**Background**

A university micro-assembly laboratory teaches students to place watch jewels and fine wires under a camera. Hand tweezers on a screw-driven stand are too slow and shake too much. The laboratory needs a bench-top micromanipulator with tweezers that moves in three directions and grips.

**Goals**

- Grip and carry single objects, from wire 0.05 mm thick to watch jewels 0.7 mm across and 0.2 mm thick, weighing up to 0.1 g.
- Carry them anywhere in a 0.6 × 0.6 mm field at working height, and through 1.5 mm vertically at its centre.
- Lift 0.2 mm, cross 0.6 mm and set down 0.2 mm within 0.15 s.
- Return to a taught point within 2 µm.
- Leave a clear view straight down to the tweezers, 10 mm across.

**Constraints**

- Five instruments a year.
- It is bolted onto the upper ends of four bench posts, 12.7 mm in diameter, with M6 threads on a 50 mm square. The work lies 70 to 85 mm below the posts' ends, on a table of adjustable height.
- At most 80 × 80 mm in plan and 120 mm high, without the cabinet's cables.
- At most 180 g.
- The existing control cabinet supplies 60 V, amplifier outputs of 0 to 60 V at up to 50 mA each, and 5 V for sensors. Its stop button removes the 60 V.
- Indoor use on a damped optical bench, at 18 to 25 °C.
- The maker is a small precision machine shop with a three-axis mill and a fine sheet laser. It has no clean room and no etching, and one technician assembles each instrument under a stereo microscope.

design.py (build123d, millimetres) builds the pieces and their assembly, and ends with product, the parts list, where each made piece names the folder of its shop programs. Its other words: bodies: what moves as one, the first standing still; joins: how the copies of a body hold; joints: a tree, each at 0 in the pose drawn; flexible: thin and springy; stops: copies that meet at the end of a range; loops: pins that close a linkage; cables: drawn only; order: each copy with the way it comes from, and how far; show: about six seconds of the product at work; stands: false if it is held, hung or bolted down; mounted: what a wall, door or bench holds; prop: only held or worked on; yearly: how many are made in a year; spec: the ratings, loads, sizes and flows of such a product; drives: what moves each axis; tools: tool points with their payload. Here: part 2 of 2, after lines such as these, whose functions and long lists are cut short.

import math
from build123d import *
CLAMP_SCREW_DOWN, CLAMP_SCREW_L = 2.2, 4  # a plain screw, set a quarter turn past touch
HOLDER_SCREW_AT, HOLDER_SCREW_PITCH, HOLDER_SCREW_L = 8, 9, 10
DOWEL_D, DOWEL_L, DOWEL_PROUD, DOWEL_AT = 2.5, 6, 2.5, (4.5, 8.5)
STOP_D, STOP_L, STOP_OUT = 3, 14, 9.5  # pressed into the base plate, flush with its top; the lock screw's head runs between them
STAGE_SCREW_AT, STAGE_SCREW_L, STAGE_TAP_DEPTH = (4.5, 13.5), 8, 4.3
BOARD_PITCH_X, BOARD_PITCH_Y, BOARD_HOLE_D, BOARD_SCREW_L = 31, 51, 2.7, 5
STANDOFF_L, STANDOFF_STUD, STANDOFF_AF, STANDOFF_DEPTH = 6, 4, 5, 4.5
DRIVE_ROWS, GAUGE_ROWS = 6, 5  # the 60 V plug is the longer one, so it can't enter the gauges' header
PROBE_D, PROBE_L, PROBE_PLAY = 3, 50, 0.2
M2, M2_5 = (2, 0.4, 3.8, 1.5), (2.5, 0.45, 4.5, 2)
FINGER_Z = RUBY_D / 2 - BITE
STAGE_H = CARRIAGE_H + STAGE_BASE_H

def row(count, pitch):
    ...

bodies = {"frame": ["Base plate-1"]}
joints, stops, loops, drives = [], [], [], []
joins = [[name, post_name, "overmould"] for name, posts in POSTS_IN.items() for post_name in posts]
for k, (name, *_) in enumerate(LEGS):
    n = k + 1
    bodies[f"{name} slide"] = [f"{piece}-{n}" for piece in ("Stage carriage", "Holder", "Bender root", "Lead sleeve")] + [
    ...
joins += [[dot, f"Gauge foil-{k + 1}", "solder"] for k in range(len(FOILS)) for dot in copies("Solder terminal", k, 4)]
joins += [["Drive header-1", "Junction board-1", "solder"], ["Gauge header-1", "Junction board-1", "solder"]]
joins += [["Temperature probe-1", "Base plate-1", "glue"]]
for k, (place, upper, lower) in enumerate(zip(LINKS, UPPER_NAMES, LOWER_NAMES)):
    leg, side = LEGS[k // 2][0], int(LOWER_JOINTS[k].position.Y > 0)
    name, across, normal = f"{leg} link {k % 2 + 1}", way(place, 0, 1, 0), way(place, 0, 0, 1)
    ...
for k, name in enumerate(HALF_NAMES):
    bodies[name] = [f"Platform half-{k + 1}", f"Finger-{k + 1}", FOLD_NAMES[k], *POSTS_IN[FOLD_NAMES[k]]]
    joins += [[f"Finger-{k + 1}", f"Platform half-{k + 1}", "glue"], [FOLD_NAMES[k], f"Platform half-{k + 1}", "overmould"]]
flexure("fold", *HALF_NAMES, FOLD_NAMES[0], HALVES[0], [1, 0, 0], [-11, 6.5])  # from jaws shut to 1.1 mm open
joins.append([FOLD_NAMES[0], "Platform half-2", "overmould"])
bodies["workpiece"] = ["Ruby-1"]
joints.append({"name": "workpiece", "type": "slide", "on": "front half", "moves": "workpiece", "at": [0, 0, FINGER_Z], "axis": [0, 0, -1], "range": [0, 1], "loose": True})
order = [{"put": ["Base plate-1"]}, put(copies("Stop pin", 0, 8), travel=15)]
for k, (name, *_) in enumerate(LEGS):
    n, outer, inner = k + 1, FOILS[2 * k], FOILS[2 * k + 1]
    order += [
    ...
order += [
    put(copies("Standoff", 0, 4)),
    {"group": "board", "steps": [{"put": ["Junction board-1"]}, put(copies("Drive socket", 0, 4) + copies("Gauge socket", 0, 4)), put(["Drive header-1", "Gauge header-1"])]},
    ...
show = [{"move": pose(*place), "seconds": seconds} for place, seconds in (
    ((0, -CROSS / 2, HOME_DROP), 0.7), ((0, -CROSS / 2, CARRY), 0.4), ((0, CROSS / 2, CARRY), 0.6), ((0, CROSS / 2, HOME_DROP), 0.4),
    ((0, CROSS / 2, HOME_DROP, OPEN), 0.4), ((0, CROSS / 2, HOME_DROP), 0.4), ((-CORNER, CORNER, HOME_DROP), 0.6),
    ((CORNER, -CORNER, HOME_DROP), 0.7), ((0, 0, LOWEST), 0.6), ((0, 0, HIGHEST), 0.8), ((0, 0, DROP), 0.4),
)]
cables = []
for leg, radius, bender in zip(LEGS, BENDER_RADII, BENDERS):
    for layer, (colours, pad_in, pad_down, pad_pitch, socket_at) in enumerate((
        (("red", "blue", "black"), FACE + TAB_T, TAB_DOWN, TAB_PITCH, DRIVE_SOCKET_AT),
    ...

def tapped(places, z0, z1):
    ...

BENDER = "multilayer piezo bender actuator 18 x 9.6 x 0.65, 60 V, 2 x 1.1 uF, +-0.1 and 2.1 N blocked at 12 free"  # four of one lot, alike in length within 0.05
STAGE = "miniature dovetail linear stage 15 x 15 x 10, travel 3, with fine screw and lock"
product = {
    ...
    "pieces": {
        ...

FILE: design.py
        "Bender tip": {"bought": BENDER, "material": "ceramic", "finish": "#8f5a26 plastic", "grams": 0.38},
        "Gauge foil": {"bought": "foil strain gauge, half bridge 350 ohm, 5 V", "material": "polyimide", "finish": "#3d2610 plastic", "grams": 0.01, "flexible": True},
        "Solder terminal": {"bought": "copper solder tab of a strain gauge, with its dot of solder", "material": "copper", "finish": "tin", "grams": 0.003},
        "Lead sleeve": {"bought": "heat-shrink sleeve 2.4, shrunk flat", "material": "PVC", "finish": "black plastic", "grams": 0.01},
        "Glue bead": {"bought": "light-cured acrylic adhesive, one drop", "material": "resin", "finish": "clear", "grams": 0.001},
        "Stage base": {"bought": STAGE, "material": "aluminium", "finish": "black anodised", "grams": 6,
                       "threads": tapped([(x, 0) for x in STAGE_SCREW_AT], STAGE_H, STAGE_H - STAGE_TAP_DEPTH)},
        "Stage carriage": {"bought": STAGE, "material": "aluminium", "finish": "black anodised", "grams": 3,
                           "threads": tapped([(HOLDER_SCREW_AT, y) for y in row(2, HOLDER_SCREW_PITCH)], 0, STAGE_TAP_DEPTH)},
        "Drive socket": {"bought": "JST B3B-PH-K board socket, 3 ways, 100 V 2 A", "material": "PA6", "finish": "white plastic", "grams": 0.15},
        "Gauge socket": {"bought": "JST B4B-PH-K board socket, 4 ways, 100 V 2 A", "material": "PA6", "finish": "white plastic", "grams": 0.2},
        "Drive plug": {"bought": "JST PHR-3 keyed plug, 3 ways, 100 V 2 A", "material": "PA6", "finish": "white plastic", "grams": 0.15},
        "Gauge plug": {"bought": "JST PHR-4 keyed plug, 4 ways, 100 V 2 A", "material": "PA6", "finish": "white plastic", "grams": 0.2},
        "Drive header": {"bought": f"keyed box header connector 2 x {DRIVE_ROWS}, 2.54 pitch, 250 V 1 A", "material": "PBT-GF30", "finish": "black plastic", "grams": 1.6},
        "Gauge header": {"bought": f"keyed box header connector 2 x {GAUGE_ROWS}, 2.54 pitch, 250 V 1 A", "material": "PBT-GF30", "finish": "black plastic", "grams": 1.4},
        "Temperature probe": {"bought": f"thermistor probe 10 k, stainless tube {PROBE_D} x {PROBE_L} with collar and cable", "material": "stainless steel 304", "finish": "stainless steel", "grams": 2},
        "Standoff": {"bought": f"male-female hexagon standoff M2.5 x {STANDOFF_L} + {STANDOFF_STUD}, {STANDOFF_AF} across flats, brass", "material": "brass", "finish": "brass", "grams": 1.05,
                     "threads": [{"male": True, "d": M2_5[0], "pitch": M2_5[1], "from": [0, 0, -1.5 * M2_5[1]], "to": [0, 0, -STANDOFF_STUD]},
                                 *tapped([(0, 0)], STANDOFF_L, STANDOFF_L - STANDOFF_DEPTH)]},
        # Once set, a clamp screw is sealed with a dab of the epoxy, as liquid lockers craze acrylic; the others get a drop of locker
        "Clamp screw": {"bought": f"ISO4762 M2x{CLAMP_SCREW_L}", "finish": "stainless steel"},
        "Holder screw": {"bought": f"ISO4762 M2.5x{HOLDER_SCREW_L}", "finish": "stainless steel"},
        "Stage screw": {"bought": f"ISO4762 M2.5x{STAGE_SCREW_L}", "finish": "stainless steel"},
        "Board screw": {"bought": f"ISO4762 M2.5x{BOARD_SCREW_L}", "finish": "stainless steel"},
        "Dowel": {"bought": f"ISO2338 {DOWEL_D}x{DOWEL_L}"},
        "Stop pin": {"bought": f"ISO2338 {STOP_D}x{STOP_L}"},
        "Ruby": {"bought": "watch jewel, ruby 0.7 x 0.2", "material": "glass", "finish": "#e58fd0 plastic", "grams": 0.0003, "prop": True},
    },
    "bodies": bodies,
    "joins": joins,
    "joints": joints,
    "stops": stops,
    "loops": loops,
    "drives": drives,
    "tools": [{"on": "Finger-1", "at": [0, 0, FINGER_Z], "payload_kg": 0.0001}],
    "cables": cables,
    "order": order,
    "show": show,
    "stands": False,
    "mounted": ["Base plate-1"],  # on four M6 posts of an optical bench, above the work
    "spec": {"grams": 140, "volts": 60},
}
